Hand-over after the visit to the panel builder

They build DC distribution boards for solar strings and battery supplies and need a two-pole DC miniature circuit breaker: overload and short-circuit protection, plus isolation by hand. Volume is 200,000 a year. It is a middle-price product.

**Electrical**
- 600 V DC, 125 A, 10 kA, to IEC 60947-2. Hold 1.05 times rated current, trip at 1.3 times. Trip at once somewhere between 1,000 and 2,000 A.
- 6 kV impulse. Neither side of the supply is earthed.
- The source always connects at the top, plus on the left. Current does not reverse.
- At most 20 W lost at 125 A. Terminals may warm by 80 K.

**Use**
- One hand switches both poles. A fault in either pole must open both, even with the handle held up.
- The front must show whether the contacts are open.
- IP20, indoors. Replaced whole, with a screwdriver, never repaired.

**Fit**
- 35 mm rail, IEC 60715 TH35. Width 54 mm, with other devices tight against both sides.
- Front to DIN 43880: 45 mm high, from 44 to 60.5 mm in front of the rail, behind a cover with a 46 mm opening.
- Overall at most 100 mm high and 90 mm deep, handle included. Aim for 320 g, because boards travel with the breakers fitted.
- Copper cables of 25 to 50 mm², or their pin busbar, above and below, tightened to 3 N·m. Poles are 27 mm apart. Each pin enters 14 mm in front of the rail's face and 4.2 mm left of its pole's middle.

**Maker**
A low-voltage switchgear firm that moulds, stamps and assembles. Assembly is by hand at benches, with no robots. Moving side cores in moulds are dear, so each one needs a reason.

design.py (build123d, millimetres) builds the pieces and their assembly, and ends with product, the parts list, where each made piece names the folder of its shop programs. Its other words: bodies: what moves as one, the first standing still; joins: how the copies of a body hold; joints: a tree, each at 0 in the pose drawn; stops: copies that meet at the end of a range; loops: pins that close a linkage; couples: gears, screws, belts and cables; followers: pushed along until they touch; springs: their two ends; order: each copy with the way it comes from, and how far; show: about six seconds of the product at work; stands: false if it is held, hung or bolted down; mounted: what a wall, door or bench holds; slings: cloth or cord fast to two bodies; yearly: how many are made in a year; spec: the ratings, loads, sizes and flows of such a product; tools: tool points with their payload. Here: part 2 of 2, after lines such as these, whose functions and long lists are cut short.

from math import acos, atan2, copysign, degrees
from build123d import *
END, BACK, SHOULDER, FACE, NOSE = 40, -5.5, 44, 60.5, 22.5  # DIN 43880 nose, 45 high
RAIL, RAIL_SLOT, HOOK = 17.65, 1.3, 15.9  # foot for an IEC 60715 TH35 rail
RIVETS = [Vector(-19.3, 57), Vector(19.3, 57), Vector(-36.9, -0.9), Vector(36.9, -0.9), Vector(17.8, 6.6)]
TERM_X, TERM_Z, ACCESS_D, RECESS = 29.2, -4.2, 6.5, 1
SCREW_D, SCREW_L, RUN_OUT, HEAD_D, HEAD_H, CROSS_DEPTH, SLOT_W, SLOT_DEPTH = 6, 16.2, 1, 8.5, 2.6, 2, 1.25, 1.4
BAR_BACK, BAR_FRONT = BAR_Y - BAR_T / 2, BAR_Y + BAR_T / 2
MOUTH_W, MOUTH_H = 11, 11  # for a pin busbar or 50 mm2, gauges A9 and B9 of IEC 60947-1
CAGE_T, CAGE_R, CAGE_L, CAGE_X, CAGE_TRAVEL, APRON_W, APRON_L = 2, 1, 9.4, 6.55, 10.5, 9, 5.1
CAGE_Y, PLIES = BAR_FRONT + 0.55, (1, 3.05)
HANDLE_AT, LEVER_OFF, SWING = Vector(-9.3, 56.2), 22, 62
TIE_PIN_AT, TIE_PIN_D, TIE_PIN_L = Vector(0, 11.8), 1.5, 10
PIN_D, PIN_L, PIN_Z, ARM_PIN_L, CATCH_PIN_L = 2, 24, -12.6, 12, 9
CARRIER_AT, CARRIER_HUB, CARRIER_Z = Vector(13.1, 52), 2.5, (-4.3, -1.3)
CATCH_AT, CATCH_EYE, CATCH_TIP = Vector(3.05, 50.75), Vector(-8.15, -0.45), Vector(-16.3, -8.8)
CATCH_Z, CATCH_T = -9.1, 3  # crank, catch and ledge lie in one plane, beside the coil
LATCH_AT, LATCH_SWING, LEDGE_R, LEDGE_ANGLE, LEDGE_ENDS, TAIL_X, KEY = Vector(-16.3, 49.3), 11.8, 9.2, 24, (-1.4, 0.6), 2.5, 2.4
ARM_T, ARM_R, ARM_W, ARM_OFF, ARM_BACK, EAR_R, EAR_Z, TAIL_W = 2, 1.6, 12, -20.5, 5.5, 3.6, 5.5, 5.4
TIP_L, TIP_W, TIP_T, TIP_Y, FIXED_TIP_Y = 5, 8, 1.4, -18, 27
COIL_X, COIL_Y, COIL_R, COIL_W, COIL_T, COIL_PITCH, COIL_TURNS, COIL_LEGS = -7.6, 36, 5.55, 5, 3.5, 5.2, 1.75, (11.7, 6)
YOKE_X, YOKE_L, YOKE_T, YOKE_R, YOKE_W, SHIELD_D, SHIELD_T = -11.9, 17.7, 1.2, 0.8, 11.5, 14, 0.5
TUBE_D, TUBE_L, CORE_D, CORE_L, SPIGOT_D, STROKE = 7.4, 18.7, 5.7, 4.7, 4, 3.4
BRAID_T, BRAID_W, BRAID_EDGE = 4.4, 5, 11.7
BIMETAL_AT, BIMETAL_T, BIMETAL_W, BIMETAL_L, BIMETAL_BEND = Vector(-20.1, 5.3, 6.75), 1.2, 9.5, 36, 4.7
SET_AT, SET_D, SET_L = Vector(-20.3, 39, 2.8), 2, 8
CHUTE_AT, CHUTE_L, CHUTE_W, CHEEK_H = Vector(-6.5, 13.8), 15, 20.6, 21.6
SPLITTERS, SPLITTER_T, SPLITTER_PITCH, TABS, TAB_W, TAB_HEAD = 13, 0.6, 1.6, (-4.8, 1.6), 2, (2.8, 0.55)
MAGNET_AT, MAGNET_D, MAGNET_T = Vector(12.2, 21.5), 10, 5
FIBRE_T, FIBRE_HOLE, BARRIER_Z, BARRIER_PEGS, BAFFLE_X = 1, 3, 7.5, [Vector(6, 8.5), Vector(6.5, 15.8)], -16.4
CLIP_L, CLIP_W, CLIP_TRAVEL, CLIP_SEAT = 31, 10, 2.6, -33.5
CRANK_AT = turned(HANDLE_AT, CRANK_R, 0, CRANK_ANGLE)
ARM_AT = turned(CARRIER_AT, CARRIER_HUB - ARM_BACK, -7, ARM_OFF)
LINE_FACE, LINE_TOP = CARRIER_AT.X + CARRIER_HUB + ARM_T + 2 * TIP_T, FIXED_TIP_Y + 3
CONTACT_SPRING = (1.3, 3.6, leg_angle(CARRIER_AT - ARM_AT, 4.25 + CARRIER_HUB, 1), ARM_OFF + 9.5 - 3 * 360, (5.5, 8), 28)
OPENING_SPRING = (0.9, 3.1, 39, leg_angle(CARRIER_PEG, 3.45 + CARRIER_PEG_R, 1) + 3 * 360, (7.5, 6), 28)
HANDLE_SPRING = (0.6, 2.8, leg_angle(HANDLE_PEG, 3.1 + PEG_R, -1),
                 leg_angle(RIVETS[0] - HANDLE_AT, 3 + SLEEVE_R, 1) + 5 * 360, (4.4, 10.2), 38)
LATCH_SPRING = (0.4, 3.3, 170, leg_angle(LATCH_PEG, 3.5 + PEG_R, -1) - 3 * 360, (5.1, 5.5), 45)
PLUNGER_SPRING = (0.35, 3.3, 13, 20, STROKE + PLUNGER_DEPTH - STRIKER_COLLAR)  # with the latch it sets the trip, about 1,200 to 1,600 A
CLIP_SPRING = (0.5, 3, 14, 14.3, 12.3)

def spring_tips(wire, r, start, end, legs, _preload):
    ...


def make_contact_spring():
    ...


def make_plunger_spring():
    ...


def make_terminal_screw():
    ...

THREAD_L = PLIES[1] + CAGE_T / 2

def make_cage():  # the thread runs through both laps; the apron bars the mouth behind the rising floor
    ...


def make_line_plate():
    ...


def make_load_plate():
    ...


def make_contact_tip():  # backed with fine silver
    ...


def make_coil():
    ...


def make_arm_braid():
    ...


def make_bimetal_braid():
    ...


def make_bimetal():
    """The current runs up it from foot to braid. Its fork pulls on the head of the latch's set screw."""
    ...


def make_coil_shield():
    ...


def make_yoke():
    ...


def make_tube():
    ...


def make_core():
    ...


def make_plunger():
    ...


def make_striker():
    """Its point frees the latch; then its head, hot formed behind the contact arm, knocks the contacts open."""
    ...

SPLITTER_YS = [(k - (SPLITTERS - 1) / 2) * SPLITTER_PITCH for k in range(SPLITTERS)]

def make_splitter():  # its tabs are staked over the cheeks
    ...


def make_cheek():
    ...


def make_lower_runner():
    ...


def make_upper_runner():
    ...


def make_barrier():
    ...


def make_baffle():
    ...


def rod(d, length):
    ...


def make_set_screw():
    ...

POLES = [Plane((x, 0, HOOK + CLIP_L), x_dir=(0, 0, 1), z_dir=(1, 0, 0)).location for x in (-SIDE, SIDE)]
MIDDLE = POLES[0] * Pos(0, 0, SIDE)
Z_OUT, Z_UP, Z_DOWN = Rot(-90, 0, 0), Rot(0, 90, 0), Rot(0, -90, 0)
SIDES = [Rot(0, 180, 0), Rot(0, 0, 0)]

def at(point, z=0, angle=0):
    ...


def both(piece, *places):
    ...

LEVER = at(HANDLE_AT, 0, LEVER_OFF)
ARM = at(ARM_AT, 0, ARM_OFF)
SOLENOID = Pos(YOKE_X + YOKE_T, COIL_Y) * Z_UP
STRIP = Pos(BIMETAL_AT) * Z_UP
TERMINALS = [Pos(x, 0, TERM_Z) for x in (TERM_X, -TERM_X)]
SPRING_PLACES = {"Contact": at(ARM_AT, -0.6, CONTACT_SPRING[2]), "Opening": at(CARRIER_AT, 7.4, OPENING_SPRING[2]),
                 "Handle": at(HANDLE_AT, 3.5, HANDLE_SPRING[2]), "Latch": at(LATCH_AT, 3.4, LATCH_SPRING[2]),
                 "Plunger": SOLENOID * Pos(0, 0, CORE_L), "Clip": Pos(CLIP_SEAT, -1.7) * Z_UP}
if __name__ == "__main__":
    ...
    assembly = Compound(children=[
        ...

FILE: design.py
        *both(rod(PIN_D, ARM_PIN_L), at(ARM_AT, -ARM_PIN_L / 2)),  # Arm pin
        *both(make_contact_spring(), SPRING_PLACES["Contact"]),  # Contact spring
        *both(make_contact_tip(), Pos(LINE_FACE, FIXED_TIP_Y) * Z_DOWN, ARM * Pos(ARM_BACK + ARM_T, TIP_Y) * Z_UP),  # Contact tip
        *both(make_line_plate()),  # Line plate
        *both(make_load_plate()),  # Load plate
        *both(make_cage(), *[place * Pos(0, CAGE_Y) * way for place, way in zip(TERMINALS, (Z_UP, Z_DOWN))]),  # Cage
        *both(make_terminal_screw(), *[place * Pos(0, BAR_FRONT + SCREW_L) * Z_OUT for place in TERMINALS]),  # Terminal screw
        *both(make_coil(), Pos(COIL_X, COIL_Y) * Z_UP * Rot(0, 0, 90)),  # Coil
        *both(make_arm_braid(), Pos(0, 0, BRAID_EDGE)),  # Arm braid
        *both(make_bimetal_braid(), Pos(0, 0, BRAID_EDGE)),  # Bimetal braid
        *both(make_bimetal(), STRIP),  # Bimetal
        *both(make_set_screw(), Pos(SET_AT) * Z_DOWN),  # Set screw
        *both(make_yoke(), Pos(YOKE_X, COIL_Y)),  # Yoke
        *both(make_coil_shield(), SOLENOID, SOLENOID * Pos(0, 0, YOKE_L - 2 * YOKE_T - SHIELD_T)),  # Coil shield
        *both(make_tube(), SOLENOID),  # Tube
        *both(make_core(), SOLENOID),  # Core
        *both(make_plunger(), SOLENOID * Pos(0, 0, CORE_L + STROKE)),  # Plunger
        *both(make_striker(), SOLENOID * Pos(0, 0, CORE_L + PLUNGER_SPRING[4]) * Z_DOWN),  # Striker
        *both(make_plunger_spring(), SPRING_PLACES["Plunger"]),  # Plunger spring
        *both(make_splitter(), *[at(CHUTE_AT + (0, y)) * Rot(90 * (-1) ** k, 0, 0) for k, y in enumerate(SPLITTER_YS)]),  # Splitter
        *both(make_cheek(), *[at(CHUTE_AT) * side * Pos(0, 0, CHUTE_W / 2) for side in SIDES]),  # Cheek
        *both(make_lower_runner()),  # Lower runner
        *both(make_upper_runner()),  # Upper runner
        *both(make_barrier(), Pos(0, 0, -BARRIER_Z), Pos(0, 0, BARRIER_Z - FIBRE_T)),  # Barrier
        *both(rod(MAGNET_D, MAGNET_T), *[at(MAGNET_AT) * side * Pos(0, 0, BARRIER_Z + 0.1) for side in SIDES]),  # Magnet
        *both(make_baffle(), Pos(BAFFLE_X, CHUTE_AT.Y) * Z_UP),  # Baffle
    ])


# ---------------------------------------------------------------- product
RIGHT, LEFT, FRONT, REAR, UP, DOWN = [1, 0, 0], [-1, 0, 0], [0, -1, 0], [0, 1, 0], [0, 0, 1], [0, 0, -1]
ALONG_LEVER = Plane(MIDDLE * LEVER).y_dir
FILLED, WHITE, BLUE = "PA6-GF30 V0", "#eeeeee plastic", "#0f72c4 plastic"
MADE = {"Base": (FILLED, WHITE), "Cover": (FILLED, WHITE), "Window": ("PC V0", "clear"), "Rivet": ("brass C260", "brass"),
        "Rail clip": (FILLED, WHITE), "Clip strap": (FILLED, WHITE), "Handle": (FILLED, BLUE), "Tie": ("PA6 V0", BLUE), "Channel": ("PC", "clear"),
        "Link": ("stainless steel 304", "stainless steel"),  # hard-drawn wire
        "Catch": (FILLED, "beige plastic"),
        "Catch pin": ("cold-heading steel C10C", "zinc steel"), "Carrier": (FILLED, "#c8281e plastic"),
        "Flag": ("PA6 V0", "#0b7a35 plastic"), "Latch": ("PBT-GF30 V0", "black plastic"), "Coupler": (FILLED, "black plastic"),
        "Contact arm": ("copper ETP", "silver"), "Contact tip": ("silver contact AgSnO2", "silver"),
        "Line plate": ("copper ETP", "silver"), "Load plate": ("copper ETP", "silver"), "Cage": ("steel DC01", "zinc steel"),
        "Terminal screw": ("bolt steel 23MnB4", "nickel"), "Coil": ("copper ETP", "copper"),
        "Coil shield": ("vulcanised fibre", "grey card"), "Seal": ("polyester film", WHITE),
        "Bimetal": ("bimetal strip steel", "stainless steel"),  # MnCuNi / Cu / FeNi36, 0.1 ohm mm2/m, deflection 20e-6 a K
        "Yoke": ("steel DC01", "nickel"), "Tube": ("PBT-GF30 V0", WHITE),
        "Core": ("cold-heading steel C10C", "nickel"), "Plunger": ("cold-heading steel C10C", "nickel"), "Striker": (FILLED, "beige plastic"),
        "Splitter": ("steel DC01", "nickel"), "Cheek": ("vulcanised fibre", "red card"), "Lower runner": ("steel DC01", "nickel"),
        "Upper runner": ("steel DC01", "nickel"), "Barrier": ("vulcanised fibre", "grey card"), "Baffle": ("vulcanised fibre", "red card"),
        **{f"{name} spring": ("stainless spring steel 301", "stainless steel") for name in SPRING_PLACES}}
pieces = {name: {"folder": name.lower().replace(" ", "_"), "material": material, "finish": finish} for name, (material, finish) in MADE.items()}
for name in ("Rivet", "Core", "Splitter", "Striker"):
    pieces[name]["set"] = True
pieces["Terminal screw"]["threads"] = [{"male": True, "d": SCREW_D, "pitch": 1, "from": [0, 0, -SCREW_L], "to": [0, 0, -RUN_OUT]}]
pieces["Cage"]["threads"] = [{"male": False, "d": SCREW_D, "pitch": 1, "from": [0, 0, 0], "to": [0, THREAD_L, 0]}]
pieces |= {"Pivot pin": {"bought": f"ISO2338 {PIN_D}x{PIN_L}"},
           "Arm pin": {"bought": f"centre-knurled grooved pin {PIN_D}x{ARM_PIN_L} (DIN 1475)", "material": "steel", "finish": "zinc steel"},
           "Tie pin": {"bought": f"grooved pin {TIE_PIN_D}x{TIE_PIN_L} (DIN 1473)", "material": "steel", "finish": "zinc steel"},
           "Set screw": {"bought": f"ISO7045 M{SET_D}x{SET_L}"},
           # NdFeB 35SH for 150 C, north to the left in the plus pole and to the right in the minus pole
           "Magnet": {"bought": f"MAGNET {MAGNET_D}x{MAGNET_T}"},
           "Arm braid": {"bought": "bare copper braid 16 mm2 x 32", "material": "copper", "finish": "copper", "grams": 5},
           "Bimetal braid": {"bought": "bare copper braid 16 mm2 x 24", "material": "copper", "finish": "copper", "grams": 3.5}}


def spot(n, point, place=Pos()):
    """A point of pole n in the product's frame."""
    return (POLES[n - 1] * place * Pos(point)).position


def put(*copies, way=RIGHT, travel=30):
    return {"put": list(copies), "from": way, "travel": travel}


def group(name, first, *steps):
    return {"group": name, "steps": [{"put": [first]}, *steps]}


def pose(handle, carrier, plunger=0, seconds=0.12):
    return {"move": {"handle": handle, "carrier 1": carrier, "carrier 2": carrier, "plunger 1": plunger}, "seconds": seconds, "steady": True}


def joint(name, kind, on, point, axis, *span, **more):
    return {"name": name, "type": kind, "on": on, "moves": name, "at": point, "axis": axis, **({"range": span} if span else {}), **more}


# The linkage is trip-free, so handle and carrier are two freedoms. While the catch's tip lies on the ledge, these angles of theirs go together.
LATCHED = [(5.5, 0), (18, 12.9), (26, 20.4), (34, 25.8), (42, 28.8), (50, 29.6), (56, 29.1), (SWING, 27.7)]  # the pins' play takes 3.4 off
TRIPPED = {"plunger 1": STROKE}
bodies = {"frame": [], "handle": ["Handle-1", "Handle-2", "Tie-1", "Tie pin-1", "Tie pin-2", "Channel-1"],
          "latch": ["Latch-1", "Latch-2", "Set screw-1", "Set screw-2", "Coupler-1"],
          "clip": ["Rail clip-1", "Rail clip-2", "Clip strap-1"]}
joints = [joint("handle", "hinge", "frame", spot(1, HANDLE_AT), LEFT, 0, SWING),
          joint("latch", "hinge", "frame", spot(1, LATCH_AT), LEFT, 0, LATCH_SWING),
          joint("clip", "slide", "frame", spot(1, (-HOOK, -3)), DOWN, 0, CLIP_TRAVEL)]
stops = [{"joint": "handle", "at": angle, "between": ["Handle-1", "Cover-1"]} for angle in (0, SWING)]
stops += [{"joint": "latch", "at": 0, "between": ["Latch-1", "Base-1"]}]
stops += [{"joint": "clip", "at": end, "between": ["Rail clip-1", "Base-1"]} for end in (0, CLIP_TRAVEL)]
joins = [["Channel-1", "Tie-1", "snap"], *[[f"Rivet-{k + 1}", half, "stake"] for k in range(len(RIVETS)) for half in ("Base-1", "Cover-2")]]
joins += [[f"Seal-{k}", half, "glue"] for k, half in enumerate(("Base-1", "Cover-2", "Cover-1", "Cover-2"), 1)]  # self-adhesive
followers = [{"joint": "latch", "between": pair, "toward": -1} for pair in (["Set screw-1", "Bimetal-1"], ["Latch-1", "Striker-1", "Catch-1"])]
loops, couples, springs, slings, order = [], [], [], [], []

for n in (1, 2):
    c = {name: f"{name}-{n}" for name in pieces}  # pieces that a pole has once
    a, b = [{name: f"{name}-{k}" for name in pieces} for k in (2 * n - 1, 2 * n)]  # and twice
    splitters = [f"Splitter-{(n - 1) * SPLITTERS + k + 1}" for k in range(SPLITTERS)]
    link, catch, carrier, arm, plunger, bimetal = [f"{name} {n}" for name in ("link", "catch", "carrier", "arm", "plunger", "bimetal")]
    bodies |= {link: [c["Link"]], catch: [c["Catch"]], carrier: [c["Carrier"], c["Flag"], c["Catch pin"], c["Arm pin"]],
               arm: [c["Contact arm"], b["Contact tip"]], plunger: [c["Plunger"], c["Striker"]],
               bimetal: [c["Bimetal"]]}
    joints += [joint(link, "hinge", "handle", spot(n, CRANK_AT + (0, 0, CATCH_Z)), RIGHT),
               joint(carrier, "hinge", "frame", spot(n, CARRIER_AT), RIGHT, 0, 30, after={"handle": SWING, f"carrier {3 - n}": 0} | (TRIPPED if n == 2 else {})),
               joint(catch, "hinge", carrier, spot(n, CATCH_AT + (0, 0, CATCH_Z)), RIGHT),
               joint(arm, "hinge", carrier, spot(n, ARM_AT), LEFT, 0, 16),
               joint(plunger, "slide", "frame", spot(n, (0, COIL_Y)), DOWN, 0, STROKE, holds_by="load", after=TRIPPED if n == 2 else {}),
               joint(bimetal, "hinge", "frame", spot(n, (0, 12, BIMETAL_T / 2), STRIP), RIGHT, 0, BIMETAL_BEND, holds_by="load",
                     flexes=c["Bimetal"], after=TRIPPED)]  # it curves all along
    loops += [{"between": [link, catch], "at": spot(n, CATCH_AT + CATCH_EYE + (0, 0, CATCH_Z)), "axis": RIGHT}]
    followers += [{"joint": arm, "between": [b["Contact tip"], a["Contact tip"]], "toward": -1}]
    stops += [{"joint": plunger, "at": 0, "between": [c["Plunger"], c["Tube"]]},
              {"joint": plunger, "at": STROKE, "between": [c["Plunger"], c["Core"]]}]
    slings += [[c["Arm braid"], "frame", arm]]  # woven copper that folds and never comes taut
    for name, ends, tips in (("Contact", (carrier, arm), spring_tips(*CONTACT_SPRING)), ("Opening", ("frame", carrier), spring_tips(*OPENING_SPRING)),
                             ("Handle", ("handle", "frame"), spring_tips(*HANDLE_SPRING)), ("Latch", ("frame", "latch"), spring_tips(*LATCH_SPRING)),
                             ("Plunger", ("frame", plunger), [(0, 0, 0), (0, 0, PLUNGER_SPRING[4])]),
                             ("Clip", ("frame", "clip"), [(0, 0, 0), (0, 0, CLIP_SPRING[4])])):
        first, last = [[body, spot(n, tip, SPRING_PLACES[name])] for body, tip in zip(ends, tips)]
        springs += [{"copy": c[f"{name} spring"], "from": first, "to": last}]
    for k, plate, x in ((2 * n - 1, c["Line plate"], TERM_X), (2 * n, c["Load plate"], -TERM_X)):
        screw, cage, axis_at = f"screw {k}", f"cage {k}", spot(n, (x, CAGE_Y, TERM_Z))
        bodies |= {screw: [f"Terminal screw-{k}"], cage: [f"Cage-{k}"]}
        joints += [joint(screw, "hinge", "frame", axis_at, REAR, 0, 360 * CAGE_TRAVEL), joint(cage, "slide", "frame", axis_at, FRONT, 0, CAGE_TRAVEL)]
        couples += [{"follows": cage, "drive": screw, "ratio": 1 / 360, "between": [f"Cage-{k}", f"Terminal screw-{k}"]}]
        stops += [{"joint": cage, "at": 0, "between": [f"Cage-{k}", c["Base"]]}, {"joint": cage, "at": CAGE_TRAVEL, "between": [f"Cage-{k}", plate]}]
    joins += [[*pair, "solder"] for pair in (  # resistance-brazed: a short pulse between electrodes heats the joint alone
        (a["Contact tip"], c["Line plate"]), (c["Lower runner"], c["Line plate"]), (b["Contact tip"], c["Contact arm"]),
        (c["Upper runner"], c["Load plate"]), (c["Bimetal"], c["Load plate"]), (c["Bimetal braid"], c["Bimetal"]),
        (c["Bimetal braid"], c["Coil"]), (c["Arm braid"], c["Coil"]), (c["Arm braid"], c["Contact arm"]))]
    joins += [[*pair, "press"] for pair in (  # pins and core are knurled or grooved
        (a["Barrier"], c["Base"]), (b["Barrier"], c["Cover"]), (c["Window"], c["Cover"]), (c["Tie pin"], c["Handle"]),
        (c["Arm pin"], c["Carrier"]), (c["Catch pin"], c["Carrier"]), (c["Flag"], c["Carrier"]), (c["Core"], c["Tube"]), ("Coupler-1", c["Latch"]),
        ("Clip strap-1", c["Rail clip"]))]
    joins += [[c["Set screw"], c["Latch"], "glue"]]  # locking lacquer
    joins += [[c["Core"], c["Yoke"], "stake"], *[[plate, side["Cheek"], "stake"] for plate in splitters for side in (a, b)]]
    order += [
        group(f"fixed contact {n}", c["Line plate"], put(a["Contact tip"], way=DOWN), put(c["Lower runner"], way=DOWN),
              put(a["Cage"], way=UP), put(a["Terminal screw"], way=FRONT)),
        group(f"moving contact {n}", c["Contact arm"], put(b["Contact tip"], way=UP)),
        group(f"solenoid {n}", c["Tube"], *[put(c[name], way=DOWN, travel=37) for name in ("Plunger", "Striker", "Plunger spring", "Core")]),
        group(f"levers {n}", c["Carrier"], put(c["Flag"], c["Contact spring"]), put(c["Catch"], way=LEFT), put(c["Catch pin"], way=LEFT)),
        group(f"current path {n}", c["Load plate"], put(c["Upper runner"], way=UP), put(c["Bimetal"]), put(c["Bimetal braid"]),
              put(c["Coil"], way=LEFT), put(c["Arm braid"]), put(c["Yoke"], way=LEFT), put(a["Coil shield"], b["Coil shield"], way=LEFT),
              put(f"@solenoid {n}", way=UP), put(f"@moving contact {n}", way=UP),
              put(f"@levers {n}", way=FRONT), put(c["Arm pin"], way=LEFT), put(b["Cage"], way=DOWN), put(b["Terminal screw"], way=FRONT)),
        group(f"chute {n}", a["Cheek"], put(*splitters), put(b["Cheek"])),
        group(f"cover {n}", c["Cover"], put(b["Magnet"], way=LEFT), put(b["Barrier"], way=LEFT), put(c["Window"])),
        # Pins, journals and ledge are greased as they go in. Each spring goes on over its lever, and is wound and hooked in sight.
        group(f"pole {n}", c["Base"], put(a["Magnet"]), put(a["Barrier"]), put(f"@chute {n}"), put(c["Baffle"]), put(f"@fixed contact {n}"),
              put(c["Latch"]), put(c["Latch spring"]), put(f"@current path {n}"), put(a["Pivot pin"], b["Pivot pin"]), put(c["Handle"]),
              put(c["Link"]), put(c["Opening spring"], c["Handle spring"]), put(c["Rail clip"]), put(c["Clip spring"]), put(f"@cover {n}"))]
order += [{"put": ["@pole 1"]}, put("Coupler-1"), put("@pole 2"), put(*[f"Rivet-{k + 1}" for k in range(len(RIVETS))], travel=60),
          put("Clip strap-1", way=FRONT),
          put("Tie-1", way=ALONG_LEVER), put("Tie pin-1", "Seal-1", way=LEFT), put("Tie pin-2", "Seal-2"), put("Channel-1", way=ALONG_LEVER),
          put("Set screw-1", "Set screw-2", way=DOWN),  # set under test current in the finished breaker, then sealed
          put("Seal-3", "Seal-4", way=DOWN)]

product = {
    "name": "Two-pole DC miniature circuit breaker, 125 A, 600 V", "yearly": 200000,
    "pieces": pieces, "bodies": bodies, "joins": joins, "joints": joints, "stops": stops, "loops": loops, "couples": couples,
    "followers": followers, "slings": slings, "springs": springs, "order": order,
    "show": [{"move": {f"screw {k}": 720 for k in (1, 2, 3, 4)}, "seconds": 1}, *[pose(*angles) for angles in LATCHED],
             pose(*LATCHED[-1], seconds=0.6), pose(*LATCHED[-1], 2, 0.3), pose(SWING, 0, STROKE, 0.5), pose(SWING, 0, seconds=0.3),
             pose(0, 0, seconds=0.6), *[pose(*angles) for angles in (*LATCHED, *LATCHED[::-1], (0, 0))]],
    "stands": False, "mounted": ["Base-1", "Cover-1", "Base-2", "Cover-2"],
    "spec": {"mates": [["Base-1", "DIN foot"], ["Base-2", "DIN foot"],
                       *[[f"Cover-{n}", "comb terminal", list(spot(n, (x, BAR_BACK - MOUTH_H / 2, TERM_Z))), way]
                         for n in (1, 2) for x, way in ((END, UP), (-END, DOWN))]],
             "size": [54, 77, 87], "grams": 354,
             "loads": [{"joint": "screw 1", "newton_metres": 3}],
             "work": [{"drive": "handle", "by": "hand", "out": "carrier 1", "travel": 24}],
             "swap": {"pull": FRONT, "grip": "Cover-1", "release": "clip", "live": False, "tools": True},
             "volts": 600, "amps": 125, "hz": 0, "ka": 10, "bil_kv": 6, "watts_lost": 18, "cooling": "AN", "ip": 20},
}
